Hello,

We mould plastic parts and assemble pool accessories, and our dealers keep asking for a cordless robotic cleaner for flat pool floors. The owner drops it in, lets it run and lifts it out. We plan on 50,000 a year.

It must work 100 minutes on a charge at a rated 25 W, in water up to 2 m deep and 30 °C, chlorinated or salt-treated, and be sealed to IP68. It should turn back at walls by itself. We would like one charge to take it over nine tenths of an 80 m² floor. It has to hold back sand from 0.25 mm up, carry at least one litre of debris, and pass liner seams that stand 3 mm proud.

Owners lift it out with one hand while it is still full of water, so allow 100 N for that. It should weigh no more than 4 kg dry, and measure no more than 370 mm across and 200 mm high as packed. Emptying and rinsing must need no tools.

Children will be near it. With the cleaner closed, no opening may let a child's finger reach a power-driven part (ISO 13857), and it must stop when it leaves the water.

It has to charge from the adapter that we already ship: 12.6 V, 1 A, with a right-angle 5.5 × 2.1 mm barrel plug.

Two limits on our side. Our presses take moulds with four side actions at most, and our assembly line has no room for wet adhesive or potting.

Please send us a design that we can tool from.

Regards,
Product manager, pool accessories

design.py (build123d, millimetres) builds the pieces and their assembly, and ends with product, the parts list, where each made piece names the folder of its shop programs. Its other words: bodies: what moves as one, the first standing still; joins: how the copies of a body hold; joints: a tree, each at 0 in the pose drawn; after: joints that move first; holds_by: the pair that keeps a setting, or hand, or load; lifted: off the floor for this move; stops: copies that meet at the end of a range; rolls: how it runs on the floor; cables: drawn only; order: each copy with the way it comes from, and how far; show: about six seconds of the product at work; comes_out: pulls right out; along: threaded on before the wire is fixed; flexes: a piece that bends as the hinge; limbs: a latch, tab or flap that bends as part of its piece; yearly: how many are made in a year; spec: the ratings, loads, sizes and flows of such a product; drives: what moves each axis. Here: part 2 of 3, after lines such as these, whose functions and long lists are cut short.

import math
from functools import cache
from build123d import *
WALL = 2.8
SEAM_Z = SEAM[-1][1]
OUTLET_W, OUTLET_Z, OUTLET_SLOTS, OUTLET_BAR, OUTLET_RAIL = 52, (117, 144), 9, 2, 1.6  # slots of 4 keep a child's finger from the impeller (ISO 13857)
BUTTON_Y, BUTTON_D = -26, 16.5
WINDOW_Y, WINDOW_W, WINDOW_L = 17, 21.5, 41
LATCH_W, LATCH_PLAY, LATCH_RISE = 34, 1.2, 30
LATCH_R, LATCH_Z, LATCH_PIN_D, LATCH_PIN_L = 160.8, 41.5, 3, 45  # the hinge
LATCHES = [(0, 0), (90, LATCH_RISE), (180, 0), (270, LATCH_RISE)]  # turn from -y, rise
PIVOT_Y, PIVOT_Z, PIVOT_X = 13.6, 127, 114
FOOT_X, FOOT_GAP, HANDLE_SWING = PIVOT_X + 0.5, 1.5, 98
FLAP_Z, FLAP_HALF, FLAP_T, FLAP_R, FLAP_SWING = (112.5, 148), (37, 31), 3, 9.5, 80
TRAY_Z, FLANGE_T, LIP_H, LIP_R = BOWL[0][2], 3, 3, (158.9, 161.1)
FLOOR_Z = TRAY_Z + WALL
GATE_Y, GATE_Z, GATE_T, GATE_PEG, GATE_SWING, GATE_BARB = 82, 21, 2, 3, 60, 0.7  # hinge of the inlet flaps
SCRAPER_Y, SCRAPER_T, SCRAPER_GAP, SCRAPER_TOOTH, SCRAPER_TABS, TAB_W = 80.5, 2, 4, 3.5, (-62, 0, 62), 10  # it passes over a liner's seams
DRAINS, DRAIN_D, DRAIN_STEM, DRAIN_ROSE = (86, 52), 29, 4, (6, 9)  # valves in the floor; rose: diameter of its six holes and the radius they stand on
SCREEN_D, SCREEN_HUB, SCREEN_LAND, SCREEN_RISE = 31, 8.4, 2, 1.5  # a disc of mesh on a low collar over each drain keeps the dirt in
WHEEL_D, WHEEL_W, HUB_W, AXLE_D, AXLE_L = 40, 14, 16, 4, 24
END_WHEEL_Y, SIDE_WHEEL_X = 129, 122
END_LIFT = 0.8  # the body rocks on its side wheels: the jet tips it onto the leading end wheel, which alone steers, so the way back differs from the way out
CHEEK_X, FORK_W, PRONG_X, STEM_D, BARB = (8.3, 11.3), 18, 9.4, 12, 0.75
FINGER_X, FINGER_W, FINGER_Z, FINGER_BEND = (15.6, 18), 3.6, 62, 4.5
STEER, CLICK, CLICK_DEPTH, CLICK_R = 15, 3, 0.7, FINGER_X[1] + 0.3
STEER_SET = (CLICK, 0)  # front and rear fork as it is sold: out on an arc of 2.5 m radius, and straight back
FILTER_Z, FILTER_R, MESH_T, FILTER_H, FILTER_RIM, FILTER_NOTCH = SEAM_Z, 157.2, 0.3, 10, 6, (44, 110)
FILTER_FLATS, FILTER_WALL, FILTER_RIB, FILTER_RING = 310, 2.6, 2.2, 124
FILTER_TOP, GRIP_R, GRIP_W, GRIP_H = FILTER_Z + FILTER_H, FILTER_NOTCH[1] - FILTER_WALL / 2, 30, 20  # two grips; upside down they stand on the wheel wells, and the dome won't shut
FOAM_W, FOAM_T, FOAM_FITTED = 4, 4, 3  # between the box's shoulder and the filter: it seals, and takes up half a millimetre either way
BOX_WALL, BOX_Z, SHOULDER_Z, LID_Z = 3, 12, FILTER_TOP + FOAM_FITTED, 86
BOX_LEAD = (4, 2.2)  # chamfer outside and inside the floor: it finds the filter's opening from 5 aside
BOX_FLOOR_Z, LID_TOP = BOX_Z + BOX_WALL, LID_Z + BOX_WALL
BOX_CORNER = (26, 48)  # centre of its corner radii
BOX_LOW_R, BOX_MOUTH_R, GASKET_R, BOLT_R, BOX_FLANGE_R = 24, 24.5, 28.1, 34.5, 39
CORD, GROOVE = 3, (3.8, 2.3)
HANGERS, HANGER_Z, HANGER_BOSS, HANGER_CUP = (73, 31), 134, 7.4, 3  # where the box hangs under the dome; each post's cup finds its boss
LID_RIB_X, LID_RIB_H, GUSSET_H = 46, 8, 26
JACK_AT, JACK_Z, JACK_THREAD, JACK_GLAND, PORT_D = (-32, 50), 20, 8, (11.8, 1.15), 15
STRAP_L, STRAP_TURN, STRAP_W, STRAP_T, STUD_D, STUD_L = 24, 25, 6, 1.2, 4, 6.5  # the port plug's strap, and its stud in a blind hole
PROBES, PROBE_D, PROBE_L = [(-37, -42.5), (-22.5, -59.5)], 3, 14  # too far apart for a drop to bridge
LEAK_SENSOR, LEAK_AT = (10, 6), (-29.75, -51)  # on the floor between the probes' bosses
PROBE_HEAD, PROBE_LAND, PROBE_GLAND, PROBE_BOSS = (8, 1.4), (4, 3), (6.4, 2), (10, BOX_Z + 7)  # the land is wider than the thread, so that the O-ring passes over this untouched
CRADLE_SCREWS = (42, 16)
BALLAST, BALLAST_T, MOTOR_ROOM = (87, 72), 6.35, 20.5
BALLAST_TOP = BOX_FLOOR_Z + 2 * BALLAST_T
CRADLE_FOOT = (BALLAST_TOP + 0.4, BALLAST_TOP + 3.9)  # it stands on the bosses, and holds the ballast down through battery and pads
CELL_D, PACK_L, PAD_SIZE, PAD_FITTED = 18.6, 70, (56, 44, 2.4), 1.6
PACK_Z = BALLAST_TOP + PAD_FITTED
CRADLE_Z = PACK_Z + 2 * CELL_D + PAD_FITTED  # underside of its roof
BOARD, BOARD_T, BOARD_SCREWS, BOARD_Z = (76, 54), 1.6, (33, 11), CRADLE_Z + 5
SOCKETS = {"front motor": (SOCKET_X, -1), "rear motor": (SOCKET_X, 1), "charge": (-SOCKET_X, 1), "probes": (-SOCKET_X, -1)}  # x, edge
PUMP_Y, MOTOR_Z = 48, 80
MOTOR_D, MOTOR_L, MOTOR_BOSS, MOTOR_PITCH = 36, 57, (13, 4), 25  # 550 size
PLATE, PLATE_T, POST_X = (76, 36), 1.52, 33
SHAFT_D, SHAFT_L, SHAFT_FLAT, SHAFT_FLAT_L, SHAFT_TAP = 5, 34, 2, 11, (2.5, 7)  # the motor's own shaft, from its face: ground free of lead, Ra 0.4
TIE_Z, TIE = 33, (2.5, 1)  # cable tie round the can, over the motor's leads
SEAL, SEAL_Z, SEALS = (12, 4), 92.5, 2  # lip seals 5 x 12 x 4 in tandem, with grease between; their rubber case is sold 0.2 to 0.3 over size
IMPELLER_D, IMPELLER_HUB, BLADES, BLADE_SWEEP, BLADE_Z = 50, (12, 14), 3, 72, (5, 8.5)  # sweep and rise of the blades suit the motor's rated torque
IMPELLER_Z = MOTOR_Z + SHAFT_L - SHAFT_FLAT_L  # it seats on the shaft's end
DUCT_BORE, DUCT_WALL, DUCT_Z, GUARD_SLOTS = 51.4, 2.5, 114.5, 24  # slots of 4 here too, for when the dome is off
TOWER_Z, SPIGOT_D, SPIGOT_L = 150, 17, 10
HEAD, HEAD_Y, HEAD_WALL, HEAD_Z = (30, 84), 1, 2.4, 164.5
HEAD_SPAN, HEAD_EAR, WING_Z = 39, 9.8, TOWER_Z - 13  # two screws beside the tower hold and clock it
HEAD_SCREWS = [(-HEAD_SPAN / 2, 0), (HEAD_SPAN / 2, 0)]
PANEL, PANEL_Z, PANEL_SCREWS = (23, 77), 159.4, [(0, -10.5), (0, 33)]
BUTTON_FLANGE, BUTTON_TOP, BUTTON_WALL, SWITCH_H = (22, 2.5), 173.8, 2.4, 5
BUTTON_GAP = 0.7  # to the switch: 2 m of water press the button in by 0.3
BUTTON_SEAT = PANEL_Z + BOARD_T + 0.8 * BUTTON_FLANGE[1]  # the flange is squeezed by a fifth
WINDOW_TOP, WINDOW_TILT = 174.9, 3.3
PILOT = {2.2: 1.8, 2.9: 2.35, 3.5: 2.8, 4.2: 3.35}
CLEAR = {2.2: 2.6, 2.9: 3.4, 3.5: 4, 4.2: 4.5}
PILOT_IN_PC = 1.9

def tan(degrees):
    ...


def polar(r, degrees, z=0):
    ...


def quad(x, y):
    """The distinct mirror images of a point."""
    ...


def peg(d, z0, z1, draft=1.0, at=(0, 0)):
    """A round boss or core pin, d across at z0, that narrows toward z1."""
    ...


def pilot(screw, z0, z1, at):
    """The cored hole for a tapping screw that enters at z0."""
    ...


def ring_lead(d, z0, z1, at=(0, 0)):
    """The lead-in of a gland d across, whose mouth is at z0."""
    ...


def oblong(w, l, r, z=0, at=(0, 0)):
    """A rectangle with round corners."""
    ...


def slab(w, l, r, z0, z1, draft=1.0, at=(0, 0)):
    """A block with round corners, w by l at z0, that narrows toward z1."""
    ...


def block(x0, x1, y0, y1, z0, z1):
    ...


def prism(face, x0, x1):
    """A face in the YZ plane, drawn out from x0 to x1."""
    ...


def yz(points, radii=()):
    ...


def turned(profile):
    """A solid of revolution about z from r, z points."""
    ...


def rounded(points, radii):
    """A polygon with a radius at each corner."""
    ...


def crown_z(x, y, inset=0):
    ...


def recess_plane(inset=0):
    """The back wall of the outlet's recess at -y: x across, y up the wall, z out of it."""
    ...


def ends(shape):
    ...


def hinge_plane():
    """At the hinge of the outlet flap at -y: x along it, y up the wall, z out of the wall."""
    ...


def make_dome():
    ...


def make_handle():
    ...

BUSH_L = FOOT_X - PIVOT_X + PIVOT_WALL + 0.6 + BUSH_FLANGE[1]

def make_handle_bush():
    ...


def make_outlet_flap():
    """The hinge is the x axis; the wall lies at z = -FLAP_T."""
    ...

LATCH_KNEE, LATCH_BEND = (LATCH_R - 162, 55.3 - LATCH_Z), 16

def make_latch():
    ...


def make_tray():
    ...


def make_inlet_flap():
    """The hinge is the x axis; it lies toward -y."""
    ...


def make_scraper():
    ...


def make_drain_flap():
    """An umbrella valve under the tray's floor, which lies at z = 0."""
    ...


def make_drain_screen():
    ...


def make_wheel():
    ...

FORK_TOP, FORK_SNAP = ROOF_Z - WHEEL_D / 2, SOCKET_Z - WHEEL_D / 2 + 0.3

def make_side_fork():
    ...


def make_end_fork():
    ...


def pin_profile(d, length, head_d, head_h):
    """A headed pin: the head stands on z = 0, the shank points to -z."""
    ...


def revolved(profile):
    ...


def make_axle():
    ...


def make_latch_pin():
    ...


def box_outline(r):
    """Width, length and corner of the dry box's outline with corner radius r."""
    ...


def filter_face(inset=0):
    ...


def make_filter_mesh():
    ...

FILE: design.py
def filter_slab(inset, z0, z1, draft):
    """The filter's outline, set in, that narrows toward z1."""
    low, high = filter_face(inset).translate((0, 0, z0)), filter_face(inset + abs(z1 - z0) * tan(draft)).translate((0, 0, z1))
    return Solid.make_loft([low.outer_wire(), high.outer_wire()], True).cut(Solid.make_loft([low.inner_wires()[0], high.inner_wires()[0]], True))


def make_filter_frame():
    with BuildPart() as frame:
        add(filter_slab(0, MESH_T, FILTER_H, 0.7))
        add([filter_slab(FILTER_WALL, MESH_T + FILTER_WALL, FILTER_H, -0.7), filter_slab(FILTER_RIM, MESH_T, FILTER_H, -1)], mode=Mode.SUBTRACT)
        with BuildPart(mode=Mode.PRIVATE) as ribs:
            add(peg(2 * FILTER_RING + FILTER_RIB, MESH_T, FILTER_H).cut(peg(2 * FILTER_RING - FILTER_RIB, MESH_T, FILTER_H, -1)))
            add([slab(120, FILTER_RIB, 0, MESH_T, FILTER_H, 1, (105, 0)).rotate(Axis.Z, a) for a in range(0, 360, 30)])
            extrude(filter_face(1), FILTER_H, mode=Mode.INTERSECT)
        add(ribs.part)
        add(ends(slab(FILTER_WALL - 0.5, GRIP_W, 0, FILTER_H - 1, FILTER_H + GRIP_H, 0.7, (GRIP_R, 0))))
    return frame.part


def make_filter_seal():
    with BuildPart() as seal:
        with BuildSketch():
            RectangleRounded(*box_outline(BOX_LOW_R + FOAM_W))
            RectangleRounded(*box_outline(BOX_LOW_R), mode=Mode.SUBTRACT)
        extrude(amount=FOAM_T)
    return seal.part


# ---- Dry box: all of it

def box_slab(r, z0, z1, draft=1.0):
    return slab(*box_outline(r), z0, z1, draft)


def lid_screws():
    (cx, cy), corner = BOX_CORNER, polar(BOLT_R, 50)
    return [p for x, y in ((cx + BOLT_R, 15.5), (cx + BOLT_R, 46), (cx + corner.X, cy + corner.Y), (16, cy + BOLT_R)) for p in quad(x, y)]


STUD_AT = tuple(Vector(JACK_AT) + polar(STRAP_L, STRAP_TURN))[:2]


def box_outside():
    with BuildPart() as outside:
        add(box_slab(BOX_LOW_R, SHOULDER_Z, BOX_Z))
        chamfer(outside.edges().group_by(Axis.Z)[0], BOX_LEAD[0])
        add(box_slab(BOX_MOUTH_R + BOX_WALL, LID_Z, SHOULDER_Z))
        add(box_slab(BOX_FLANGE_R, LID_Z, LID_Z - 4))
        for x, y in lid_screws():
            out = Vector(x - max(-BOX_CORNER[0], min(BOX_CORNER[0], x)), y - max(-BOX_CORNER[1], min(BOX_CORNER[1], y)))
            web = slab(7, 1.8, 0, LID_Z - 1, LID_Z - 13, 1, (-5, 0)).rotate(Axis.Z, math.degrees(math.atan2(out.Y, out.X)))
            add(peg(7, LID_Z - 1, LID_Z - 14).fuse(web).translate((x, y, 0)))
    return outside.part


def box_room():
    with BuildPart() as room:
        add(box_slab(BOX_MOUTH_R, LID_Z, SHOULDER_Z + BOX_WALL))
        add(box_slab(BOX_LOW_R - BOX_WALL, SHOULDER_Z + BOX_WALL, BOX_FLOOR_Z))
        chamfer(room.edges().group_by(Axis.Z)[0], BOX_LEAD[1])
        add([peg(6.8, BOX_FLOOR_Z - 1, CRADLE_FOOT[0], 1, at) for at in quad(*CRADLE_SCREWS)], mode=Mode.SUBTRACT)
        add([slab(6, 1.9, 0, BOX_FLOOR_Z - 1, BALLAST_TOP - 1, 1, at) for at in quad(CRADLE_SCREWS[0] + 4.5, CRADLE_SCREWS[1])], mode=Mode.SUBTRACT)
        add(peg(PORT_D + 5.6, BOX_FLOOR_Z - 1, JACK_Z + BOX_WALL, 1, JACK_AT), mode=Mode.SUBTRACT)
        add([peg(PROBE_BOSS[0], BOX_FLOOR_Z - 1, PROBE_BOSS[1], 1, at) for at in PROBES], mode=Mode.SUBTRACT)
        add(peg(STUD_D + 5, BOX_FLOOR_Z - 1, BOX_Z + STUD_L + 3, 1, STUD_AT), mode=Mode.SUBTRACT)
    return room.part


def make_box():
    with BuildPart() as box:
        add(box_outside())
        add(box_room(), mode=Mode.SUBTRACT)
        with BuildSketch(Plane.XY.offset(LID_Z)):
            RectangleRounded(*box_outline(GASKET_R + GROOVE[0] / 2))
            RectangleRounded(*box_outline(GASKET_R - GROOVE[0] / 2), mode=Mode.SUBTRACT)
        extrude(amount=-GROOVE[1], mode=Mode.SUBTRACT)
        add([pilot(2.9, LID_Z, LID_Z - 11.8, at) for at in lid_screws()], mode=Mode.SUBTRACT)
        add([pilot(2.9, CRADLE_FOOT[0], BOX_FLOOR_Z, at) for at in quad(*CRADLE_SCREWS)], mode=Mode.SUBTRACT)
        add([peg(PORT_D, JACK_Z, BOX_Z - 1, -0.6, JACK_AT), peg(JACK_THREAD + 0.3, JACK_Z, JACK_Z + 5, 0, JACK_AT)], mode=Mode.SUBTRACT)  # for a 5.5 x 2.1 socket, M8 x 1
        add(peg(JACK_GLAND[0], JACK_Z, JACK_Z + JACK_GLAND[1], 0, JACK_AT), mode=Mode.SUBTRACT)
        steps = (PROBE_GLAND, (PROBE_LAND[0] + 0.2, PROBE_LAND[1] + 1.2), (PROBE_D + 0.3, PROBE_L))
        add([peg(d, BOX_Z, BOX_Z + deep, 0, at) for at in PROBES for d, deep in steps], mode=Mode.SUBTRACT)
        add([ring_lead(PROBE_GLAND[0], BOX_Z, BOX_Z + 1, at) for at in PROBES], mode=Mode.SUBTRACT)
        add(peg(STUD_D + 0.1, BOX_Z, BOX_Z + STUD_L + 0.5, 0.6, STUD_AT), mode=Mode.SUBTRACT)
    return box.part


def make_gasket():
    with BuildPart() as gasket:
        path = oblong(*box_outline(GASKET_R))
        with BuildSketch(Plane(path.position_at(0), z_dir=path.tangent_at(0))):
            Circle(CORD / 2)
        sweep(path=path)
    return gasket.part


PLATE_TOP = MOTOR_Z + PLATE_T
PUMPS = [(0, -PUMP_Y), (0, PUMP_Y)]


def make_lid():
    posts, turret_top = quad(POST_X, PUMP_Y), SEAL_Z + SEALS * SEAL[1] + 1
    with BuildPart() as lid:
        add(box_slab(BOX_FLANGE_R, LID_Z, LID_TOP))
        add([slab(26, 17, 8, LID_Z, LID_TOP, 1, at) for at in quad(HANGERS[0] - 4.5, HANGERS[1])])
        add(box_slab(BOX_MOUTH_R - 0.2, LID_Z, LID_Z - 2.5, 3).cut(box_slab(BOX_MOUTH_R - 2, LID_Z, LID_Z - 3, -1)))  # spigot in the box's mouth
        add([slab(108, 1.9, 0, LID_TOP - 1, LID_TOP + LID_RIB_H, 1, (0, y)) for y in (-15, -3, 3, 15)])
        add([slab(1.9, long, 0, LID_TOP - 1, LID_TOP + LID_RIB_H - 0.5, 1, at) for x, long in ((LID_RIB_X, 104), (30, 30)) for at in quad(x, 0)])
        run = HANGERS[0] - LID_RIB_X
        slope = Plane((LID_RIB_X, 0, LID_TOP + LID_RIB_H - 1), z_dir=(LID_RIB_H - GUSSET_H, 0, run - 5))
        gussets = [slab(run, 2, 0, LID_TOP - 1, LID_TOP + GUSSET_H, 0.6, (LID_RIB_X + run / 2, y + dy)).split(slope, Keep.BOTTOM) for _, y in quad(0, HANGERS[1]) for dy in (-3.5, 3.5)]
        add([one for gusset in gussets for one in ends(gusset)])  # they carry the hangers' load past the screws
        add(peg(25.3, LID_TOP - 1, TOWER_Z, 1))
        add(slab(HEAD_SPAN + 9, 9, 4.4, WING_Z, LID_TOP - 1, -0.6))  # two hollow wings on the tower carry the head's screws
        add([peg(7, TOWER_Z, WING_Z - 1, -0.6, at) for at in HEAD_SCREWS])
        add(slab(HEAD_SPAN, 1.4, 0, TOWER_Z - 4, WING_Z - 1, -0.6))
        add([peg(13.6, LID_TOP - 1, HANGER_Z + HANGER_CUP, 0.8, at) for at in quad(*HANGERS)])
        add([peg(d, LID_Z + 1, z, 0.7, at) for d, spots, top in ((18, PUMPS, turret_top), (7.4, posts, DUCT_Z)) for at in spots for z in (PLATE_TOP, top)])
        add([peg(SPIGOT_D + 2.4, LID_Z, TOWER_Z, 1), peg(SPIGOT_D + 2.4, TOWER_Z, TOWER_Z - 2.2, 0)], mode=Mode.SUBTRACT)
        add(ring_lead(SPIGOT_D + 2.4, TOWER_Z, TOWER_Z - 1), mode=Mode.SUBTRACT)
        add([hole for at in quad(*HANGERS) for hole in (peg(8.8, LID_Z, HANGER_Z - 3, 0.8, at), peg(CLEAR[3.5], HANGER_Z - 3, HANGER_Z, 0, at))], mode=Mode.SUBTRACT)
        add([peg(HANGER_BOSS + 0.5, HANGER_Z, HANGER_Z + HANGER_CUP, -18, at) for at in quad(*HANGERS)], mode=Mode.SUBTRACT)
        add(slab(HEAD_SPAN + 4, 4, 1.9, WING_Z - BOX_WALL, LID_Z, -0.6), mode=Mode.SUBTRACT)
        add([pilot(2.9, TOWER_Z, WING_Z + 0.5, at) for at in HEAD_SCREWS], mode=Mode.SUBTRACT)  # blind
        add([peg(CLEAR[2.9], LID_Z, LID_TOP, 0, at) for at in lid_screws()], mode=Mode.SUBTRACT)
        add([pilot(2.9, z, z + deep, at) for at in posts for z, deep in ((PLATE_TOP, 15), (DUCT_Z, -15.5))], mode=Mode.SUBTRACT)
        boss, seal = MOTOR_BOSS[0] / 2 + 0.05, SEAL[0] / 2 - 0.04
        bore = turned([(0, PLATE_TOP), (boss + 0.4, PLATE_TOP), (boss, PLATE_TOP + 0.4), (boss, PLATE_TOP + 3), (boss - 0.3, SEAL_Z - 1.4), (3.4, SEAL_Z - 1.4), (3.4, SEAL_Z), (seal, SEAL_Z),
                       (seal, turret_top - 0.9), (seal - 0.12, turret_top - 0.7), (seal + 0.3, turret_top), (0, turret_top)])  # centres the motor's boss; a bead keeps the lip seals in
        add([bore.translate((*at, 0)) for at in PUMPS], mode=Mode.SUBTRACT)
    return lid.part


def ballast_outline():
    """x, y, corner: a plate that clears both motors and the four bosses."""
    (w, l), (_, y) = BALLAST, CRADLE_SCREWS
    quarter = [(w / 2, y - 5, 2), (CRADLE_SCREWS[0] - 4.6, y - 5, 3), (CRADLE_SCREWS[0] - 4.6, y + 5, 3), (w / 2, y + 5, 2), (w / 2, l / 2, 3), (19.5, l / 2, 3), (9, PUMP_Y - MOTOR_ROOM, 12)]
    half = quarter + [(-x, y, r) for x, y, r in quarter[::-1]]
    return half + [(-x, -y, r) for x, y, r in half]


def make_ballast():
    with BuildPart() as plate:
        extrude(rounded([(x, y, 0) for x, y, _ in ballast_outline()], [r for _, _, r in ballast_outline()]), BALLAST_T, (0, 0, 1))
    return plate.part


def make_battery_pad():
    with BuildPart() as pad_:
        with BuildSketch():
            RectangleRounded(*PAD_SIZE[:2], 4)
        extrude(amount=PAD_SIZE[2])
    return pad_.part


def make_battery():
    """Six 18650 cells in a sleeve, with the protection board across one end."""
    with BuildPart() as pack:
        with BuildSketch(Plane.YZ.offset(-PACK_L / 2)):
            with Locations((0, CELL_D)):
                Rectangle(2 * CELL_D, 2 * CELL_D - 5)
                Rectangle(3 * CELL_D - 5, CELL_D)
                with GridLocations(CELL_D - 0.1, CELL_D - 0.1, 3, 2):
                    Circle(CELL_D / 2 + 0.05)
        extrude(amount=PACK_L - 3.5)
        with Locations((PACK_L / 2 - 2, 0, CELL_D)):
            Box(4, 48, 24)
    return pack.part


def cradle_room(inset=0):
    return slab(PACK_L + 0.8 + 2 * inset, 3 * CELL_D + 0.8 + 2 * inset, 1 + inset, CRADLE_Z + inset, CRADLE_FOOT[0], -0.7)


def cradle_windows():
    """Room for the motors, and ways out for the battery's lead."""
    lead = prism(yz([(-6.5, 20), (6.5, 20), (4.5, 60), (-4.5, 60)], (0, 0, 3, 3)), 30, 45)
    return ends(slab(30, 20, 3, 80, 20, -3, (0, 36.5))) + ends(lead)


def make_cradle():
    with BuildPart() as cradle:
        add(cradle_room(2))
        add([slab(11, 11, 2, *CRADLE_FOOT, 1, at) for at in quad(CRADLE_SCREWS[0] - 1.8, CRADLE_SCREWS[1])])
        add([peg(5.2, CRADLE_Z + 1, BOARD_Z, 1, at) for at in quad(*BOARD_SCREWS)])
        add([slab(1.6, 20, 0, CRADLE_Z + 1, BOARD_Z, 1, (x, 0)) for x in (-14, 14)])  # props under the sockets
        add(cradle_room(), mode=Mode.SUBTRACT)
        add(cradle_windows(), mode=Mode.SUBTRACT)
        add([peg(CLEAR[2.9], *CRADLE_FOOT, -0.6, at) for at in quad(*CRADLE_SCREWS)], mode=Mode.SUBTRACT)
        add([peg(PILOT[2.2], CRADLE_Z, BOARD_Z, 0, at) for at in quad(*BOARD_SCREWS)], mode=Mode.SUBTRACT)
    return cradle.part


def bare_board(size, corner, holes):
    with BuildPart() as board:
        with BuildSketch():
            RectangleRounded(*size, corner)
            with Locations(*holes):
                Circle(2.7 / 2, mode=Mode.SUBTRACT)
        extrude(amount=BOARD_T)
    return board.part


BOARD_CORNER, PANEL_CORNER = 3, 11


def make_main_board():
    return bare_board(BOARD, BOARD_CORNER, quad(*BOARD_SCREWS))


def make_indicator_board():
    return bare_board(PANEL, PANEL_CORNER, [(x, y - HEAD_Y) for x, y in PANEL_SCREWS])


def make_leak_sensor():
    """A small board with two bare tracks on top, which water bridges."""
    with BuildPart() as sensor:
        with BuildSketch():
            RectangleRounded(*LEAK_SENSOR, 1)
        extrude(amount=BOARD_T)
    return sensor.part


PROBE_SLOT, PROBE_PITCH, PROBE_THREAD_END = (1, 0.8), 0.5, -PROBE_LAND[1] - 2
PROBE_BLANK = PROBE_D - 0.65 * PROBE_PITCH  # the shank before its thread is rolled


def probe_profile(shank=PROBE_D):
    """The head stands on z = 0; under it the O-ring's land, a cone, and the shank."""
    (land, long), r = PROBE_LAND, shank / 2
    return [(0, -PROBE_L), (PROBE_D / 2 - 0.4, -PROBE_L), (r, 0.4 - PROBE_L), (r, PROBE_THREAD_END), (PROBE_BLANK / 2, PROBE_THREAD_END + 0.1), (PROBE_BLANK / 2, -long - 1), (land / 2, -long),
            *pin_profile(land, PROBE_L, *PROBE_HEAD)[3:]]


def make_probe():
    with BuildPart() as probe:
        add(revolved(probe_profile()))
        add(block(-PROBE_HEAD[0], PROBE_HEAD[0], -PROBE_SLOT[0] / 2, PROBE_SLOT[0] / 2, PROBE_HEAD[1] - PROBE_SLOT[1], PROBE_HEAD[1]), mode=Mode.SUBTRACT)
    return probe.part


def beads(r, heights, proud):
    return [(r + grow, z + dz) for z in heights for grow, dz in ((-0.2, -0.9), (proud, -0.2), (proud, 0.2), (-0.2, 0.9))]


def make_port_plug():
    """Its flange lies on the box's underside, at z = 0; two beads seal in the port. The strap runs to +x, the tab lies over the box's chamfer."""
    r, stud = PORT_D / 2, STUD_D / 2
    with BuildPart() as plug:
        add(revolved([(0, -1.6), (r + 2, -1.6), (r + 2, 0), (r - 0.2, 0), *beads(r, (1.6, 4), 0.35), (r - 0.8, 5.6), (r - 2.6, 5.6), (r - 2.8, 1), (0, 1)]))
        add([slab(16.5, 8, 3, 0, -1.6, 0, (-16.5 / 2, 0)), slab(2.4, 5, 1, -1, -3, 5, (-15, 0))])
        add(block(0, STRAP_L, -STRAP_W / 2, STRAP_W / 2, 0, -STRAP_T))
        add(revolved([(0, -1.6), (stud + 2, -1.6), (stud + 2, 0), (stud - 0.2, 0), *beads(stud, (1.2, 3.2, 5.2), 0.3), (stud - 0.6, STUD_L), (0, STUD_L)]).translate((STRAP_L, 0, 0)))
    return plug.part


# ---- Pumps: all of it

def make_motor_stator():
    """A 550 can: the face is z = 0, with two M3 holes 25 apart."""
    r, (boss, proud), bore = MOTOR_D / 2, MOTOR_BOSS, SHAFT_D / 2 + 0.03
    with BuildPart() as can:
        add(revolved([(bore, proud), (boss / 2 - 0.5, proud), (boss / 2, proud - 0.5), (boss / 2, 0), (r - 1, 0), (r, -1), (r, -12), (r + 0.8, -12), (r + 0.8, -40), (r, -40), (r, -MOTOR_L),
                      (boss / 2, -MOTOR_L), (boss / 2, -MOTOR_L - proud), (bore, -MOTOR_L - proud), (bore, 4 - MOTOR_L), (12.1, 4 - MOTOR_L), (12.1, -6), (bore, -6)]))
        add([peg(3, 0, -5.5, 0, (0, s * MOTOR_PITCH / 2)) for s in (1, -1)], mode=Mode.SUBTRACT)
        add([block(-2, 2, s * 13.7, s * 14.3, -MOTOR_L, -MOTOR_L - 4.5) for s in (1, -1)])
    return can.part


def make_motor_rotor():
    r, (tap, deep) = SHAFT_D / 2, SHAFT_TAP
    with BuildPart() as rotor:
        add(revolved([(0, SHAFT_L), (r - 0.4, SHAFT_L), (r, SHAFT_L - 1), (r, -6.2), (4, -6.2), (4, -11), (11.6, -11), (11.6, -41), (4, -41), (4, 4.2 - MOTOR_L), (r, 4.2 - MOTOR_L), (r, -MOTOR_L - 4.5), (0, -MOTOR_L - 4.5)]))
        add([block(SHAFT_FLAT, 3, -3, 3, SHAFT_L - SHAFT_FLAT_L - 0.5, SHAFT_L), peg(tap, SHAFT_L, SHAFT_L - deep, 0)], mode=Mode.SUBTRACT)
    return rotor.part


PLATE_HOLES = [(MOTOR_BOSS[0] + 0.3, (0, 0)), *((3.4, at) for at in quad(0, MOTOR_PITCH / 2) + quad(POST_X, 0))]
PLATE_CORNER = 8


def make_motor_plate():
    with BuildPart() as plate:
        with BuildSketch():
            RectangleRounded(*PLATE, PLATE_CORNER)
            for d, at in PLATE_HOLES:
                with Locations(at):
                    Circle(d / 2, mode=Mode.SUBTRACT)
        extrude(amount=PLATE_T)
    return plate.part


def make_lip_seal():
    r, (d, h) = SHAFT_D / 2 - 0.1, SEAL
    return revolved([(r + 0.5, 0), (d / 2, 0), (d / 2, h), (d / 2 - 0.9, h), (d / 2 - 0.9, 1.2), (r + 1.3, 1.2), (r + 1.3, h - 0.5), (r + 0.5, h - 0.5), (r, h - 1.3), (r + 0.5, 1.5)])


def blade_section(angle, z0, z1, r0, r1, lean=0):
    aside = polar(lean, angle - 90)
    return Wire.make_polygon([polar(r0, angle, z0) + aside, polar(r1, angle, z0) + aside, polar(r1, angle, z1), polar(r0, angle, z1)])


def blade_rows():
    """Angle, middle height and thickness along one blade: a left-hand helix of 17.5 pitch, so that its drag tightens the screw."""
    low, high = BLADE_Z
    return [(-BLADE_SWEEP * k / 6, low + (high - low) * k / 6, t) for k, t in enumerate((1.2, 1.7, 2, 2.1, 2, 1.7, 1.2))]


def under_blades():
    """All that lies under the blades' middle surfaces."""
    ramp = Solid.make_loft([blade_section(a, -5, z, IMPELLER_HUB[0] / 2 - 2, IMPELLER_D / 2 + 2, (k - 2) * 0.25) for k, (a, z, _) in enumerate(blade_rows())])
    return [ramp.rotate(Axis.Z, 360 * k / BLADES) for k in range(BLADES)]


def make_impeller():
    (hub, high), bore = IMPELLER_HUB, SHAFT_D / 2 + 0.03
    with BuildPart() as impeller:
        with BuildSketch(Plane.XZ):
            Polygon((0, 0), (hub / 2, 0), (hub / 2 - 0.2, high - 1.5), (hub / 2 - 1.5, high), (0, high), align=None)
        revolve(axis=Axis.Z)
        add([peg(hub + 0.7, high, 0, 0.7).rotate(Axis.Z, 12) & ramp for ramp in under_blades()])  # the hub's draft runs the other way under the blades
        blade = Solid.make_loft([blade_section(a, z - t / 2, z + t / 2, hub / 2 - 1, IMPELLER_D / 2) for a, z, t in blade_rows()])
        add([blade.rotate(Axis.Z, 360 * k / BLADES) for k in range(BLADES)])
        add(peg(2 * bore, SHAFT_FLAT_L, 0, -0.55).split(Plane((SHAFT_FLAT + 0.03, 0, SHAFT_FLAT_L), z_dir=(1, 0, tan(0.55))), Keep.BOTTOM), mode=Mode.SUBTRACT)
        add(peg(SHAFT_TAP[0] + 0.3, 0, high, 0), mode=Mode.SUBTRACT)
    return impeller.part


def hood(grow):
    """The elbow over the impeller at -y, about the pump's axis; with grow = 0, the way through it."""
    r, (z0, z1) = DUCT_BORE / 2 + grow, OUTLET_Z
    foot = DUCT_Z if grow else z0
    plan = Wire([Edge.make_three_point_arc((r, 0, 0), (0, r, 0), (-r, 0, 0)), *Wire.make_polygon([(-r, 0, 0), (-r - (0 if grow else 0.5), -40, 0), (r + (0 if grow else 0.5), -40, 0), (r, 0, 0)], close=False).edges()])
    walls = Solid.extrude_taper(Face(plan).translate((0, 0, foot - (0 if grow else 1))), Vector(0, 0, 40), 0.7)
    rise = z1 - z0 + grow
    roof = Wire([Edge.make_three_point_arc((0, rise + 1, foot), (0, rise * 0.72, z0 + rise * 0.72), (0, 0, z0 + rise)),
                 *Wire.make_polygon([(0, 0, z0 + rise), (0, -45, z0 + rise + 0.6), (0, -45, foot - (0 if grow else 0.9)), (0, rise + 1, foot)], close=False).edges()])
    return walls & prism(Face(roof), -40, 40)


def duct_bore():
    return peg(DUCT_BORE, OUTLET_Z[0] + 0.5, LID_TOP - 1, -0.7)


def make_duct():
    """Guard, shroud and elbow of the pump at -y, about its axis."""
    mouth = recess_plane(WALL + 0.5)
    with BuildPart() as duct:
        add(hood(DUCT_WALL).split(Plane(mouth.origin + Vector(0, PUMP_Y, 0), z_dir=mouth.z_dir), Keep.BOTTOM))
        add(peg(DUCT_BORE + 2 * DUCT_WALL, DUCT_Z, LID_TOP + 0.2, 0.7))
        add(slab(2 * POST_X + 9, 10, 4.5, DUCT_Z, DUCT_Z + 3))
        add(hood(0), mode=Mode.SUBTRACT)
        add(duct_bore(), mode=Mode.SUBTRACT)
        slot = prism(yz([(-2, LID_TOP), (2, LID_TOP), (1.8, IMPELLER_Z), (-1.8, IMPELLER_Z)], (0, 0, 1, 1)), 20, 32)
        add([slot.rotate(Axis.Z, 360 * (k + 0.5) / GUARD_SLOTS) for k in range(GUARD_SLOTS)], mode=Mode.SUBTRACT)
        add([peg(CLEAR[2.9], DUCT_Z, DUCT_Z + 3, 0, at) for at in quad(POST_X, 0)], mode=Mode.SUBTRACT)
    return duct.part


# ---- Switch head under the spine

def head_slab(inset, z0, z1, draft=1.0):
    return slab(HEAD[0] - 2 * inset, HEAD[1] - 2 * inset, HEAD[0] / 2 - inset - 0.5, z0, z1, draft, (0, HEAD_Y))


def make_switch_housing():
    """A cup whose spigot plugs into the lid's tower, with two ears for its screws."""
    floor, r, end = TOWER_Z + HEAD_WALL, SPIGOT_D / 2, TOWER_Z - SPIGOT_L
    with BuildPart() as cup:
        add(head_slab(0, HEAD_Z, TOWER_Z))
        add(slab(HEAD_SPAN + HEAD_EAR, HEAD_EAR, HEAD_EAR / 2 - 0.1, HEAD_Z, TOWER_Z))
        add([hole for at in HEAD_SCREWS for hole in (peg(6, floor, HEAD_Z, -1, at), peg(CLEAR[2.9] - 0.2, TOWER_Z, floor, 0, at))], mode=Mode.SUBTRACT)
        add(head_slab(HEAD_WALL, HEAD_Z, floor), mode=Mode.SUBTRACT)
        add(turned([(0, TOWER_Z), (r, TOWER_Z), (r, TOWER_Z - 3), (r - 0.1, end + 1), (r - 0.7, end), (0, end)]))
        add([peg(5.2, floor - 1, PANEL_Z, 1, at) for at in PANEL_SCREWS])
        add([slab(20, 1.6, 0, floor - 1, PANEL_Z, 1, (0, BUTTON_Y)), slab(1.6, 18, 0, floor - 1, PANEL_Z, 1, (0, BUTTON_Y))])  # props under the button
        add([peg(PILOT_IN_PC, floor, PANEL_Z, 0, at) for at in PANEL_SCREWS], mode=Mode.SUBTRACT)
        add(peg(SPIGOT_D - 3.6, floor, end - 1, 0.6), mode=Mode.SUBTRACT)
    return cup.part


def window_hump(inset):
    top = Plane((0, WINDOW_Y, WINDOW_TOP), z_dir=(0, tan(WINDOW_TILT), 1)).offset(-inset)
    hump = slab(WINDOW_W + 0.2 - 2 * inset, WINDOW_L + 0.2 - 2 * inset, WINDOW_W / 2 - inset - 0.1, HEAD_Z + (-1 if inset else 1), 180, 0.7, (0, WINDOW_Y)).split(top, Keep.BOTTOM)
    return hump.fillet(0.6 if inset else 1.2, hump.faces().sort_by(Axis.Z)[-1].edges())


def make_window():
    """The clear cover of the switch head: only its oval hump shows."""
    end = HEAD_Y + HEAD[1] / 2
    with BuildPart() as window:
        add(head_slab(0, HEAD_Z, HEAD_Z + HEAD_WALL))
        add(head_slab(HEAD_WALL + 0.15, HEAD_Z, HEAD_Z - 1.5, 3).cut(head_slab(HEAD_WALL + 1.4, HEAD_Z, HEAD_Z - 2, -1)))
        add(window_hump(0))
        add([peg(BUTTON_FLANGE[0], HEAD_Z + 1, z, 2, (0, BUTTON_Y)) for z in (BUTTON_SEAT, crown_z(0, BUTTON_Y - BUTTON_FLANGE[0] / 2, WALL) - 0.1)])
        add(slab(8, 1.8, 0.5, HEAD_Z + 1, crown_z(4, end - 1.8, WALL) - 0.1, 2, (0, end - 2.7)))  # bears under the dome when the button is pressed
        add([window_hump(2), peg(BUTTON_D + 0.2, BUTTON_SEAT, 172, -0.6, (0, BUTTON_Y))], mode=Mode.SUBTRACT)
    return window.part


def make_button():
    """Its flange is clamped on the indicator board, at z = 0."""
    r, (flange, t), top = BUTTON_D / 2, BUTTON_FLANGE, BUTTON_TOP - PANEL_Z - BOARD_T
    with BuildPart() as button:
        with BuildSketch(Plane.XZ) as section:
            Polygon((r - BUTTON_WALL + 0.2, 0), (flange / 2, 0), (flange / 2, t), (r, t), (r, top), (0, top), (0, SWITCH_H + BUTTON_GAP), (1.8, SWITCH_H + BUTTON_GAP), (2.1, top - 2), (r - BUTTON_WALL, top - 2), align=None)
            fillet(section.vertices().sort_by_distance((r, top))[0], 0.8)
        revolve(axis=Axis.Z)
    return button.part


# ---- Standard parts

def make_pan_screw(d, length, tapping=True):
    head, high, tip = 1.88 * d, 0.82 * d, (0.1 * d, 0.8 * d) if tapping else (0.38 * d, 0.12 * d)
    with BuildPart() as screw:
        add(revolved([(0, -length), (tip[0], -length), (d / 2, tip[1] - length), (d / 2, 0), (head / 2, 0), (head / 2, 0.55 * high), (0.33 * head, high), (0, high)]))
        add([slab(w, l, 0, high, high * 0.4, 5) for w, l in ((d, d / 4), (d / 4, d))], mode=Mode.SUBTRACT)
    return screw.part


def make_cable_tie():
    """As it lies round a motor's can and, at +x, the two leads."""
    (wide, thick), r = TIE, MOTOR_D / 2
    touch, knee = polar(r, 30), Vector(r + 1.7, 1.8)

    def loop(grow):
        a, b = touch * (1 + grow / r), knee + Vector(grow, 0.3 * grow)
        return Face(Wire([Edge.make_three_point_arc(a, (-r - grow, 0), (a.X, -a.Y)), *Wire.make_polygon([(a.X, -a.Y), (b.X, -b.Y), b, a], close=False).edges()]))
    with BuildPart() as tie:
        extrude(loop(thick).cut(loop(0)), wide / 2, (0, 0, 1), both=True)
        add(block(-r - 0.3, -r - 4, -2.3, 2.3, -2.3, 2.3))
    return tie.part


def make_o_ring(bore, cord=1.5):
    with BuildPart() as ring:
        Torus((bore + cord) / 2, cord / 2)
    return ring.part


def make_charge_socket():
    r = JACK_THREAD / 2
    return revolved([(0, -13), (3.25, -13), (3.25, -8), (r, -8), (r, 0), (7, 0), (7, 2), (2.85, 2), (2.85, -7), (1, -7), (1, 0), (0, 0)])


def make_nut(d, across, high):
    with BuildPart() as nut:
        with BuildSketch():
            RegularPolygon(across / 2, 6, major_radius=False)
            Circle(d / 2, mode=Mode.SUBTRACT)
        extrude(amount=high)
    return nut.part


# ---- Places

def up(x, y, z):
    return Location((x, y, z))


def down(x, y, z):
    return Location((x, y, z), (180, 0, 0))


TURNS = [Rot(0, 0, 0), Rot(0, 0, 180)]  # the front (-y) one, and the rear one
QUARTERS = [Rot(0, 0, turn) * Pos(0, 0, rise) for turn, rise in LATCHES]
PUMP_AT = [turn * Pos(0, -PUMP_Y, 0) for turn in TURNS]
LATCH_AT = [quarter * Pos(0, -LATCH_R, LATCH_Z) for quarter in QUARTERS]
GATE_AT = [turn * Pos(0, -GATE_Y, GATE_Z) for turn in TURNS]
FLAP_AT = [turn * hinge_plane().location for turn in TURNS]

FORK_AT = [turn * Pos(0, -END_WHEEL_Y, WHEEL_D / 2) * Rot(0, 0, steer) for turn, steer in zip(TURNS, STEER_SET)] + [turn * Pos(SIDE_WHEEL_X, 0, WHEEL_D / 2) for turn in TURNS]
AXLE_AT = [at * Pos(0, 0, lift) for at, lift in zip(FORK_AT, (END_LIFT, END_LIFT, 0, 0))]
PLUG_AT = up(*JACK_AT, BOX_Z) * Rot(0, 0, STRAP_TURN)
BUSH_AT = [Location((s * (FOOT_X - BUSH_L), PIVOT_Y, PIVOT_Z), (0, s * 90, 0)) for s in (1, -1)]
ALONG_X = Rot(0, 90, 0)
ENDS, WHEELS = ("front", "rear"), ("front wheel", "rear wheel", "right wheel", "left wheel")

if __name__ == "__main__":
    tapping = {size: make_pan_screw(*size) for size in ((2.2, 6.5), (2.9, 13), (3.5, 16), (4.2, 19))}
    latch, latch_pin, wheel, axle, bush = make_latch(), make_latch_pin(), make_wheel(), make_axle(), make_handle_bush()
    outlet_flap, inlet_flap, scraper, drain_flap = make_outlet_flap(), make_inlet_flap(), make_scraper(), make_drain_flap()
    end_fork, side_fork, ballast, battery_pad, probe = make_end_fork(), make_side_fork(), make_ballast(), make_battery_pad(), make_probe()
    stator, rotor, motor_plate, drain_screen = make_motor_stator(), make_motor_rotor(), make_motor_plate(), make_drain_screen()
    lip_seal, impeller, duct, probe_nut = make_lip_seal(), make_impeller(), make_duct(), make_nut(PROBE_D, 5.5, 2.4)
    machine_screw, probe_ring, cable_tie = make_pan_screw(3, 6, False), make_o_ring(PROBE_LAND[0]), make_cable_tie()
    assembly = Compound(children=[
        Location() * make_tray(),  # Tray-1
        Location() * make_dome(),  # Dome-1
        Location() * make_handle(),  # Handle-1
        *[at * bush for at in BUSH_AT],  # Handle bush
        *[at * down(0, 0, 0) * tapping[4.2, 19] for at in BUSH_AT],  # Handle screw
        *[at * outlet_flap for at in FLAP_AT],  # Outlet flap
        *[at * latch for at in LATCH_AT],  # Latch
        *[at * ALONG_X * Pos(0, 0, -LATCH_PIN_L / 2) * latch_pin for at in LATCH_AT],  # Latch pin
        *[at * inlet_flap for at in GATE_AT],  # Inlet flap
        *[turn * Location((0, SCRAPER_T / 2 - SCRAPER_Y, 0), (90, 0, 0)) * scraper for turn in TURNS],  # Scraper
        *[up(*at, TRAY_Z) * drain_flap for at in quad(*DRAINS)],  # Drain flap
        *[up(*at, FLOOR_Z + SCREEN_RISE) * drain_screen for at in quad(*DRAINS)],  # Drain screen
        *[at * end_fork for at in FORK_AT[:2]],  # End fork
        *[at * side_fork for at in FORK_AT[2:]],  # Side fork
        *[at * ALONG_X * wheel for at in AXLE_AT],  # Wheel
        *[at * Location((-CHEEK_X[1], 0, 0), (0, -90, 0)) * axle for at in AXLE_AT],  # Axle
        up(0, 0, FILTER_Z) * make_filter_mesh(),  # Filter mesh-1
        up(0, 0, FILTER_Z) * make_filter_frame(),  # Filter frame-1
        Location() * make_box(),  # Dry box-1
        up(0, 0, SHOULDER_Z - FOAM_T) * make_filter_seal(),  # Filter seal-1
        up(0, 0, LID_Z - GROOVE[1] + CORD / 2 - 0.35) * make_gasket(),  # Lid gasket-1
        Location() * make_lid(),  # Box lid-1
        *[up(*at, LID_TOP) * tapping[2.9, 13] for at in lid_screws()],  # Lid screw
        *[down(*at, HANGER_Z - 3) * tapping[3.5, 16] for at in quad(*HANGERS)],  # Hanger screw
        *[down(*at, BOX_Z) * probe for at in PROBES],  # Water probe
        *[up(*at, BOX_Z + PROBE_GLAND[1] / 2) * probe_ring for at in PROBES],  # Probe O-ring
        *[up(*at, PROBE_BOSS[1]) * probe_nut for at in PROBES],  # Probe nut
        up(*LEAK_AT, BOX_FLOOR_Z) * make_leak_sensor(),  # Leak sensor-1
        down(*JACK_AT, JACK_Z) * make_charge_socket(),  # Charge socket-1
        up(*JACK_AT, JACK_Z + JACK_GLAND[1] / 2) * make_o_ring(JACK_THREAD),  # Socket O-ring-1
        up(*JACK_AT, JACK_Z + BOX_WALL) * make_nut(JACK_THREAD, 13, 4),  # Socket nut-1
        PLUG_AT * make_port_plug(),  # Port plug-1
        *[up(0, 0, BOX_FLOOR_Z + k * BALLAST_T) * ballast for k in range(2)],  # Ballast plate
        *[up(0, 0, z) * battery_pad for z in (BALLAST_TOP, CRADLE_Z - PAD_SIZE[2])],  # Battery pad
        up(0, 0, PACK_Z) * make_battery(),  # Battery-1
        Location() * make_cradle(),  # Battery cradle-1
        *[up(*at, CRADLE_FOOT[1]) * tapping[2.9, 13] for at in quad(*CRADLE_SCREWS)],  # Cradle screw
        up(0, 0, BOARD_Z) * make_main_board(),  # Main board-1
        *[up(*at, BOARD_Z + BOARD_T) * tapping[2.2, 6.5] for at in quad(*BOARD_SCREWS)],  # Board screw
        *[at * up(0, 0, MOTOR_Z) * stator for at in PUMP_AT],  # Motor stator
        *[at * up(0, 0, MOTOR_Z) * rotor for at in PUMP_AT],  # Motor rotor
        *[at * up(0, 0, MOTOR_Z) * motor_plate for at in PUMP_AT],  # Motor plate
        *[at * up(*hole, PLATE_TOP) * machine_screw for at in PUMP_AT for hole in quad(0, MOTOR_PITCH / 2)],  # Motor screw, thread lock
        *[up(*at, TIE_Z) * cable_tie for at in PUMPS],  # Cable tie
        *[at * down(*hole, MOTOR_Z) * tapping[2.9, 13] for at in PUMP_AT for hole in quad(POST_X, 0)],  # Plate screw
        *[at * up(0, 0, SEAL_Z + k * SEAL[1]) * lip_seal for k in range(SEALS) for at in PUMP_AT],  # Shaft seal
        *[at * up(0, 0, IMPELLER_Z) * impeller for at in PUMP_AT],  # Impeller
        *[at * up(0, 0, IMPELLER_Z + IMPELLER_HUB[1]) * make_pan_screw(SHAFT_TAP[0], 8, False) for at in PUMP_AT],  # Impeller screw, thread lock
        *[at * duct for at in PUMP_AT],  # Pump duct
        *[at * up(*hole, DUCT_Z + 3) * tapping[2.9, 13] for at in PUMP_AT for hole in quad(POST_X, 0)],  # Duct screw
        up(0, 0, TOWER_Z - 1.1) * make_o_ring(SPIGOT_D),  # Tower O-ring-1
        Location() * make_switch_housing(),  # Switch housing-1
        up(0, HEAD_Y, PANEL_Z) * make_indicator_board(),  # Indicator board-1
        *[up(*at, PANEL_Z + BOARD_T) * tapping[2.2, 6.5] for at in PANEL_SCREWS],  # Indicator screw
        up(0, BUTTON_Y, PANEL_Z + BOARD_T) * make_button(),  # Button-1
        Location() * make_window(),  # Window-1
        *[up(*at, TOWER_Z + HEAD_WALL) * tapping[2.9, 13] for at in HEAD_SCREWS],  # Head screw
    ])


# ---- The product

BLACK, BLUE, GREY = "#2e2e30 plastic", "#3fc1ee plastic", "#c9ccd0 plastic"
MOTOR = "brushed DC motor 550, 12 V 24 W, 3500 rpm, 0.045 N m, with suppression capacitors and a hardened, ground stainless D-shaft 5 x 34"
UP, DOWN = [0, 0, 1], [0, 0, -1]
MOTOR_SCREW, IMPELLER_SCREW = (f"{name} screw, thread lock" for name in ("Motor", "Impeller"))  # a dry patch, which leaves the plastics alone


def made(folder, material, finish):
    return {"folder": folder, "material": material, "finish": finish}


def bought(name, **more):
    return {"bought": name, **more}


def copies(name, count, first=1):
    return [f"{name}-{k}" for k in range(first, first + count)]


def point(place, *p):
    return [round(v, 3) for v in (place * Pos(*p)).position] if p else [round(v, 3) for v in place.position]


def way(place, *d):
    return [round(b - a, 3) for a, b in zip(point(place), point(place, *d))]


def put(names, side=None, travel=40, **more):
    return {"put": [names] if isinstance(names, str) else names, **({"from": side, "travel": travel} if side else {}), **more}


def lead(d, colour, points):
    """A wire through these points; it moves with the dome."""
    spots = [Vector(p) for p in points]
    ways = [(spots[min(k + 1, len(spots) - 1)] - spots[max(k - 1, 0)]).normalized() for k in range(len(spots))]
    return {"d": d, "finish": f"{colour} plastic", "through": [["dome", [round(v, 2) for v in p], [round(v, 3) for v in w]] for p, w in zip(spots, ways)]}


PLUG_Z = BOARD_Z + BOARD_T + 3.2


def to_socket(socket, dx, x):
    """From beside the cradle up to a socket on one of the board's long edges."""
    at, s = SOCKETS[socket]
    return [(x, s * 40, 62), ((x + at + dx) / 2, s * 39, PLUG_Z - 6.5), (at + dx, s * 34.5, PLUG_Z - 0.9), (at + dx, s * (BOARD[1] / 2 + 1), PLUG_Z), (at + dx, s * (BOARD[1] / 2 - 7), PLUG_Z)]


def motor_leads(end, s):
    """s = -1 at the front: the pair runs from the tabs under the can, and up its side through the tie."""
    def run(side):
        beside = MOTOR_D / 2 + 0.85
        return [(x, s * (PUMP_Y + side * dy), z) for x, dy, z in ((2, 14, 20.5), (10, 11, 19.5), (17, 5, 20.5), (beside, 1.2, 26), (beside, 0.85, TIE_Z - 2), (beside, 0.85, TIE_Z + 2), (beside + 2.5 + side, 0.5, 44))]
    return [lead(1.6, colour, [*run(side), *to_socket(f"{end} motor", 1.25 * side, 24.2 + side)]) for colour, side in zip(("red", "black")[::-s], (-1, 1))]


def floor_lead(colour, d, start, socket, dx):
    return lead(d, colour, [start, (start[0], start[1], start[2] + 8), *to_socket(socket, dx, SOCKETS[socket][0] * 1.1 + dx)])


def battery_lead(colour, d, dy):
    z = PACK_Z + CELL_D
    return lead(d, colour, [(PACK_L / 2, dy, z), (40, dy, z + 1.5), (44, dy, z + 10), (46.5, dy, PLUG_Z - 9), (45, dy, PLUG_Z - 2.2), (BOARD[0] / 2 + 1, dy, PLUG_Z), (BOARD[0] / 2 - 7, dy, PLUG_Z)])


def panel_lead(colour, dx, start):
    """Up the tower in three turns, whose slack lets the lid be held 70 over the box while the leads are plugged into the main board."""
    turns = [polar(5.5, start + 90 * k, 96 + 3 * k) for k in range(13)]
    return lead(1, colour, [(dx, 0, PLUG_Z), (dx, 0, 84), polar(4, start - 70, 91), *turns, polar(4, start + 70, 137), (dx, 0, 146), (dx, 0, PANEL_Z - 5)])


def motor_group(k):
    return {"group": f"{ENDS[k]} motor", "steps": [
        put([f"Motor stator-{k + 1}", f"Motor rotor-{k + 1}"]), put(f"Motor plate-{k + 1}", UP), put(copies(MOTOR_SCREW, 2, 2 * k + 1), UP),
        put(f"Cable tie-{k + 1}", in_place="tied")]}


FORKS = copies("End fork", 2) + copies("Side fork", 2)
STEER_RANGE = [[-STEER - steer, STEER - steer] for steer in STEER_SET]
UNLATCHED = {f"latch {k}": 90 for k in range(1, 5)}

product = {
    "name": "Cordless robotic pool cleaner",
    "yearly": 50000,
    "pieces": {
        "Tray": made("tray", "ABS", BLACK), "Dome": made("dome", "ABS", BLACK), "Handle": made("handle", "ASA", BLUE),
        "Handle bush": made("handle_bush", "acetal (POM)", BLACK), "Outlet flap": made("outlet_flap", "ABS", BLUE), "Latch": made("latch", "acetal (POM)", BLACK),
        "Inlet flap": made("inlet_flap", "ABS", BLACK), "Scraper": made("scraper", "rubber EPDM", "black rubber"), "Drain flap": made("drain_flap", "silicone", "grey rubber"),
        "End fork": made("end_fork", "acetal (POM)", BLACK), "Side fork": made("side_fork", "acetal (POM)", BLACK), "Wheel": made("wheel", "acetal (POM)", BLACK),
        "Axle": made("axle", "stainless steel 316", "stainless steel"), "Latch pin": made("latch_pin", "stainless steel 316", "stainless steel"),
        "Filter mesh": made("filter_mesh", "fabric", "#d8d8d0 plastic"),  # woven nylon with 180 micron openings
        "Drain screen": made("drain_screen", "fabric", "#d8d8d0 plastic"),  # the same mesh
        "Filter frame": made("filter_frame", "PP", BLACK), "Filter seal": made("filter_seal", "foam", "black foam"),  # soft closed-cell EPDM
        "Dry box": made("dry_box", "PC-ABS", GREY), "Lid gasket": made("lid_gasket", "silicone", "red rubber"), "Box lid": made("box_lid", "PC-ABS", GREY),
        "Water probe": {**made("water_probe", "stainless steel 316", "stainless steel"),
                        "threads": [{"male": True, "d": PROBE_D, "pitch": PROBE_PITCH, "from": [0, 0, -PROBE_L], "to": [0, 0, PROBE_THREAD_END]}]},
        "Port plug": made("port_plug", "silicone", "black rubber"),
        "Ballast plate": made("ballast_plate", "mild steel S235", "zinc steel"), "Battery pad": made("battery_pad", "foam", "black foam"),
        "Battery cradle": made("battery_cradle", "ABS V0", BLACK), "Main board": made("main_board", "FR4", "green"),
        "Motor plate": made("motor_plate", "galvanised steel DX51D", "zinc steel"),
        "Impeller": made("impeller", "PP-GF30", "#e8e2c8 plastic"), "Pump duct": made("pump_duct", "ABS", BLACK),
        "Switch housing": made("switch_housing", "PC", BLACK), "Indicator board": made("indicator_board", "FR4", "white"),
        "Button": made("button", "silicone", BLUE), "Window": made("window", "PC", "clear"),
        "Motor stator": bought(MOTOR, finish="zinc steel", material="steel", grams=150,
                               threads=[{"male": False, "d": 3, "pitch": 0.5, "from": [0, y, 0], "to": [0, y, -5.5]} for _, y in quad(0, MOTOR_PITCH / 2)]),
        "Motor rotor": bought(MOTOR, finish="stainless steel", material="stainless steel", grams=92,
                              threads=[{"male": False, "d": SHAFT_TAP[0], "pitch": 0.45, "from": [0, 0, SHAFT_L], "to": [0, 0, SHAFT_L - SHAFT_TAP[1]]}]),
        "Battery": bought("Li-ion battery pack 3S2P 18650, 11.1 V 5 Ah, with protection board and thermistor", finish="#2a62c8 plastic", material="PVC", grams=295),
        "Shaft seal": bought("radial shaft lip seal 5 x 12 x 4 FKM, stainless spring", finish="brown rubber", material="rubber FKM", grams=1),
        "Cable tie": bought("cable tie 2.5 x 150", finish=BLACK, material="PA6", grams=0.4),
        "Leak sensor": bought("water leak sensor board 10 x 6 x 1.6, two gold-plated tracks, self-adhesive back", finish="green", material="FR4", grams=0.3),
        "Charge socket": bought("sealed DC panel socket 5.5 x 2.1, M8 x 1, IP68 without its plug", finish="nickel", material="brass", grams=6,
                                threads=[{"male": True, "d": JACK_THREAD, "pitch": 1, "from": [0, 0, 0], "to": [0, 0, -8]}]),
        "Socket nut": bought("ISO4035 M8x1"),
        **{f"{name} O-ring": bought(f"ORING {bore}x1.5", material="rubber EPDM") for name, bore in (("Tower", SPIGOT_D), ("Probe", PROBE_LAND[0]), ("Socket", JACK_THREAD))},
        **{name: bought(size, material="stainless steel 316", finish="stainless steel") for name, size in {
            "Probe nut": "ISO4032 M3", MOTOR_SCREW: "ISO7045 M3x6", IMPELLER_SCREW: "ISO7045 M2.5x8", "Head screw": "TAPPING 2.9x13",
            "Handle screw": "TAPPING 4.2x19", "Hanger screw": "TAPPING 3.5x16", "Lid screw": "TAPPING 2.9x13", "Plate screw": "TAPPING 2.9x13", "Duct screw": "TAPPING 2.9x13",
            "Cradle screw": "TAPPING 2.9x13", "Board screw": "TAPPING 2.2x6.5", "Indicator screw": "TAPPING 2.2x6.5"}.items()},
    },
    "bodies": {
        "tray": ["Tray-1"],
        "dome": ["Dome-1", "Dry box-1", "Lid gasket-1", "Box lid-1", *copies("Lid screw", 16), *copies("Hanger screw", 4), *copies("Water probe", 2), *copies("Probe O-ring", 2),
                 *copies("Probe nut", 2), "Filter seal-1", *copies("Head screw", 2),
                 "Charge socket-1", "Socket O-ring-1", "Socket nut-1", "Leak sensor-1", *copies("Ballast plate", 2), *copies("Battery pad", 2), "Battery-1", "Battery cradle-1", *copies("Cradle screw", 4),
                 "Main board-1", *copies("Board screw", 4), *copies("Motor stator", 2), *copies("Motor plate", 2), *copies(MOTOR_SCREW, 4), *copies("Cable tie", 2), *copies("Plate screw", 4),
                 *copies("Shaft seal", 4), *copies("Pump duct", 2), *copies("Duct screw", 4), "Tower O-ring-1", "Switch housing-1", "Indicator board-1",
                 *copies("Indicator screw", 2), "Button-1", "Window-1"],
        "filter": ["Filter mesh-1", "Filter frame-1"], "port plug": ["Port plug-1"],
        "handle": ["Handle-1", *copies("Handle bush", 2), *copies("Handle screw", 2)],
        **{f"{end} impeller": [f"{name}-{k}" for name in ("Motor rotor", "Impeller", IMPELLER_SCREW)] for k, end in enumerate(ENDS, 1)},
        **{f"{end} {name.lower()}": [f"{name}-{k}"] for name in ("Outlet flap", "Inlet flap") for k, end in enumerate(ENDS, 1)},
        **{f"{end} fork": [f"End fork-{k}", f"Axle-{k}"] for k, end in enumerate(ENDS, 1)},
        **{name: [f"Wheel-{k}"] for k, name in enumerate(WHEELS, 1)},
        **{f"latch {k}": [f"Latch-{k}"] for k in range(1, 5)},
    },
    "joins": [
        *[[pin, "Tray-1", "press"] for pin in copies("Latch pin", 4)],
        *[[pin, fork_, "press"] for pin, fork_ in zip(copies("Axle", 4), FORKS)],
        *[[name, "Tray-1", "snap"] for name in FORKS + copies("Scraper", 2) + copies("Drain flap", 4) + copies("Inlet flap", 2)],
        *[[name, "Dome-1", "snap"] for name in copies("Outlet flap", 2)],
        ["Filter frame-1", "Filter mesh-1", "overmould"],
        *[[name, "Battery-1", "glue"] for name in copies("Battery pad", 2)],  # self-adhesive foam
        ["Filter seal-1", "Dry box-1", "glue"],  # self-adhesive too
        ["Leak sensor-1", "Dry box-1", "glue"],  # and so is this
        *[[name, "Tray-1", "weld"] for name in copies("Drain screen", 4)],  # by ultrasound: collar and hub melt into the weave
        *[[name, "Box lid-1", "press"] for name in copies("Shaft seal", 4)],
        ["Port plug-1", "Dry box-1", "press"],  # the stud at the strap's end stays in the box
        *[[tie, can, "tie"] for tie, can in zip(copies("Cable tie", 2), copies("Motor stator", 2))],  # a ratchet strap
        ["Window-1", "Switch housing-1", "weld"],  # by laser, through the clear window onto the black rim
    ],
    "joints": [
        {"name": "open", "type": "slide", "on": "tray", "moves": "dome", "at": [0, 0, SEAM_Z], "axis": UP, "range": [0, 100], "comes_out": True, "holds_by": "hand",
         "after": UNLATCHED},
        {"name": "filter", "type": "slide", "on": "tray", "moves": "filter", "at": [0, 0, FILTER_Z], "axis": UP, "range": [0, 45], "comes_out": True, "holds_by": "hand",
         "after": {**UNLATCHED, "open": 100}},
        {"name": "port plug", "type": "hinge", "on": "dome", "moves": "port plug", "at": point(PLUG_AT, STRAP_L - STUD_D, 0, -STRAP_T / 2), "axis": way(PLUG_AT, 0, -1, 0), "range": [0, 120],
         "flexes": "Port plug-1", "lifted": True, "holds_by": ["Port plug-1", "Dry box-1"]},  # pulled by its tab for charging, it hangs by its strap
        {"name": "handle", "type": "hinge", "on": "dome", "moves": "handle", "at": [0, PIVOT_Y, PIVOT_Z], "axis": [1, 0, 0], "range": [0, HANDLE_SWING], "holds_by": "hand"},
        *[{"name": f"{end} pump", "type": "hinge", "on": "dome", "moves": f"{end} impeller", "at": point(at, 0, 0, MOTOR_Z), "axis": UP} for end, at in zip(ENDS, PUMP_AT)],
        *[{"name": f"{end} outlet", "type": "hinge", "on": "dome", "moves": f"{end} outlet flap", "at": point(at), "axis": way(at, -1, 0, 0), "range": [0, FLAP_SWING], "holds_by": "load"} for end, at in zip(ENDS, FLAP_AT)],
        *[{"name": f"{end} inlet", "type": "hinge", "on": "tray", "moves": f"{end} inlet flap", "at": point(at), "axis": way(at, -1, 0, 0), "range": [0, GATE_SWING], "holds_by": "load"} for end, at in zip(ENDS, GATE_AT)],
        *[{"name": f"{end} steering", "type": "hinge", "on": "tray", "moves": f"{end} fork", "at": point(FORK_AT[k], 0, 0, FORK_TOP), "axis": UP, "range": STEER_RANGE[k],
           "holds_by": [FORKS[k], "Tray-1"], "after": {f"{end} detent": FINGER_BEND}} for k, end in enumerate(ENDS)],
        *[{"name": name, "type": "hinge", "on": on, "moves": name, "at": point(at), "axis": way(at, side, 0, 0)} for name, on, side, at in zip(WHEELS, ("front fork", "rear fork", "tray", "tray"), (1, -1, 1, -1), AXLE_AT)],
        *[{"name": f"latch {k}", "type": "hinge", "on": "tray", "moves": f"latch {k}", "at": point(at), "axis": way(at, 1, 0, 0), "range": [0, 90],
           "holds_by": [f"Latch-{k}", "Dome-1"], "after": {f"hook {k}": LATCH_BEND}} for k, at in enumerate(LATCH_AT, 1)],
    ],
    "limbs": [
        *[{"name": f"hook {k}", "of": f"Latch-{k}", "box": [[-LATCH_W, -10, LATCH_KNEE[1]], [LATCH_W, 15, 40]], "at": point(at, 0, *LATCH_KNEE), "axis": way(at, 1, 0, 0), "range": [0, LATCH_BEND]}
          for k, at in enumerate(LATCH_AT, 1)],
        *[{"name": f"{end} detent", "of": f"End fork-{k}", "box": [[FINGER_X[0] - 1, -3, FORK_TOP + 0.2], [FINGER_X[1] + 3, 3, 45]],
           "at": point(FORK_AT[k - 1], sum(FINGER_X) / 2, 0, FORK_TOP + 0.2), "axis": way(FORK_AT[k - 1], 0, -1, 0), "range": [0, FINGER_BEND]} for k, end in enumerate(ENDS, 1)],
    ],
    "stops": [
        *[{"joint": "handle", "at": at, "between": ["Handle-1", "Dome-1"]} for at in (0, HANDLE_SWING)],
        *[{"joint": f"{end} outlet", "at": at, "between": [f"Outlet flap-{k}", "Dome-1"]} for k, end in enumerate(ENDS, 1) for at in (0, FLAP_SWING)],
        *[{"joint": f"{end} inlet", "at": at, "between": [f"Inlet flap-{k}", "Tray-1"]} for k, end in enumerate(ENDS, 1) for at in (0, GATE_SWING)],
        *[{"joint": f"{end} steering", "at": at, "between": [f"End fork-{k}", "Tray-1"]} for k, end in enumerate(ENDS, 1) for at in STEER_RANGE[k - 1]],
        *[{"joint": f"latch {k}", "at": 90, "between": [f"Latch-{k}", "Tray-1"]} for k in range(1, 5)],
    ],
    # The jet drives it: 65 L/min through the outlet's 880 mm2 is 1.2 m/s and 1.3 N, for about 12 m/min. The four wheels run free.
    # It acts 130 over the floor and the drag at about 75, which puts 0.5 N on the leading wheel and lifts the trailing one.
    "drives": [{"joint": f"{end} pump", "by": [f"Motor stator-{k}", f"Motor rotor-{k}"], "rated": 0.045, "peak": 0.07, "speed": 3500 * 6} for k, end in enumerate(ENDS, 1)],
    "rolls": {"along": [0, 1, 0], "wheels": [[name, f"Wheel-{k}"] for k, name in enumerate(WHEELS, 1)]},
    # Rails: the pack gives 11.1 V (9 to 12.6), 2.2 A running and 3 A at the limit, through J1 and a 5 A fuse; U1 makes 3.3 V, 20 mA, from it;
    #   the charger gives 12.6 V, 1 A through the socket, J4 and the charge switch Q3. D4 and the bleeder R22 keep the socket dead, and D4 ends the charge at 12.4 V.
    #   Its plug is a right-angle one, whose lead runs out under the tray, so the cleaner charges on its wheels.
    # Front motor: Q1, J2, 22 AWG pair. Rear motor: Q2, J3, 22 AWG pair. One runs at a time; U2 reads the shunts R1 and R2, and chops at 3 A.
    # Pack thermistor: J1. Water probes and leak sensor: J5, 26 AWG. Button and lamps: J6, four 26 AWG wires up the tower. Accelerometer U3 and buzzer: on the main board.
    # Stop: U2 turns Q1 and Q2 off when the button is held, the probes are dry, the charger is in, or the pack is empty or over 55 C. A wet leak sensor turns Q1, Q2 and Q3 off for good. There is no brake, encoder or fan.
    # Each lead has a keyed plug at the board, and those of the probes a ring terminal under the nut; only the wires are drawn
    "cables": [
        *motor_leads("front", -1), *motor_leads("rear", 1),
        battery_lead("red", 1.6, -2.5), battery_lead("yellow", 1, 0), battery_lead("black", 1.6, 2.5),
        *[floor_lead(colour, 1.6, (JACK_AT[0] + dx, JACK_AT[1], JACK_Z + 13), "charge", dx) for colour, dx in (("red", 1.25), ("black", -1.25))],
        *[floor_lead("blue", 1, (*at, BOX_Z + PROBE_L), "probes", dx) for at, dx in zip(PROBES, (1.25, -1.25))],
        *[floor_lead("white", 1, (LEAK_AT[0] + dx / 2, LEAK_AT[1], BOX_FLOOR_Z + BOARD_T), "probes", dx) for dx in (3.75, -3.75)],
        *[panel_lead(*wire) for wire in zip(("black", "white", "green", "red"), (-3, -1, 1, 3), (225, 315, 135, 45))],
    ],
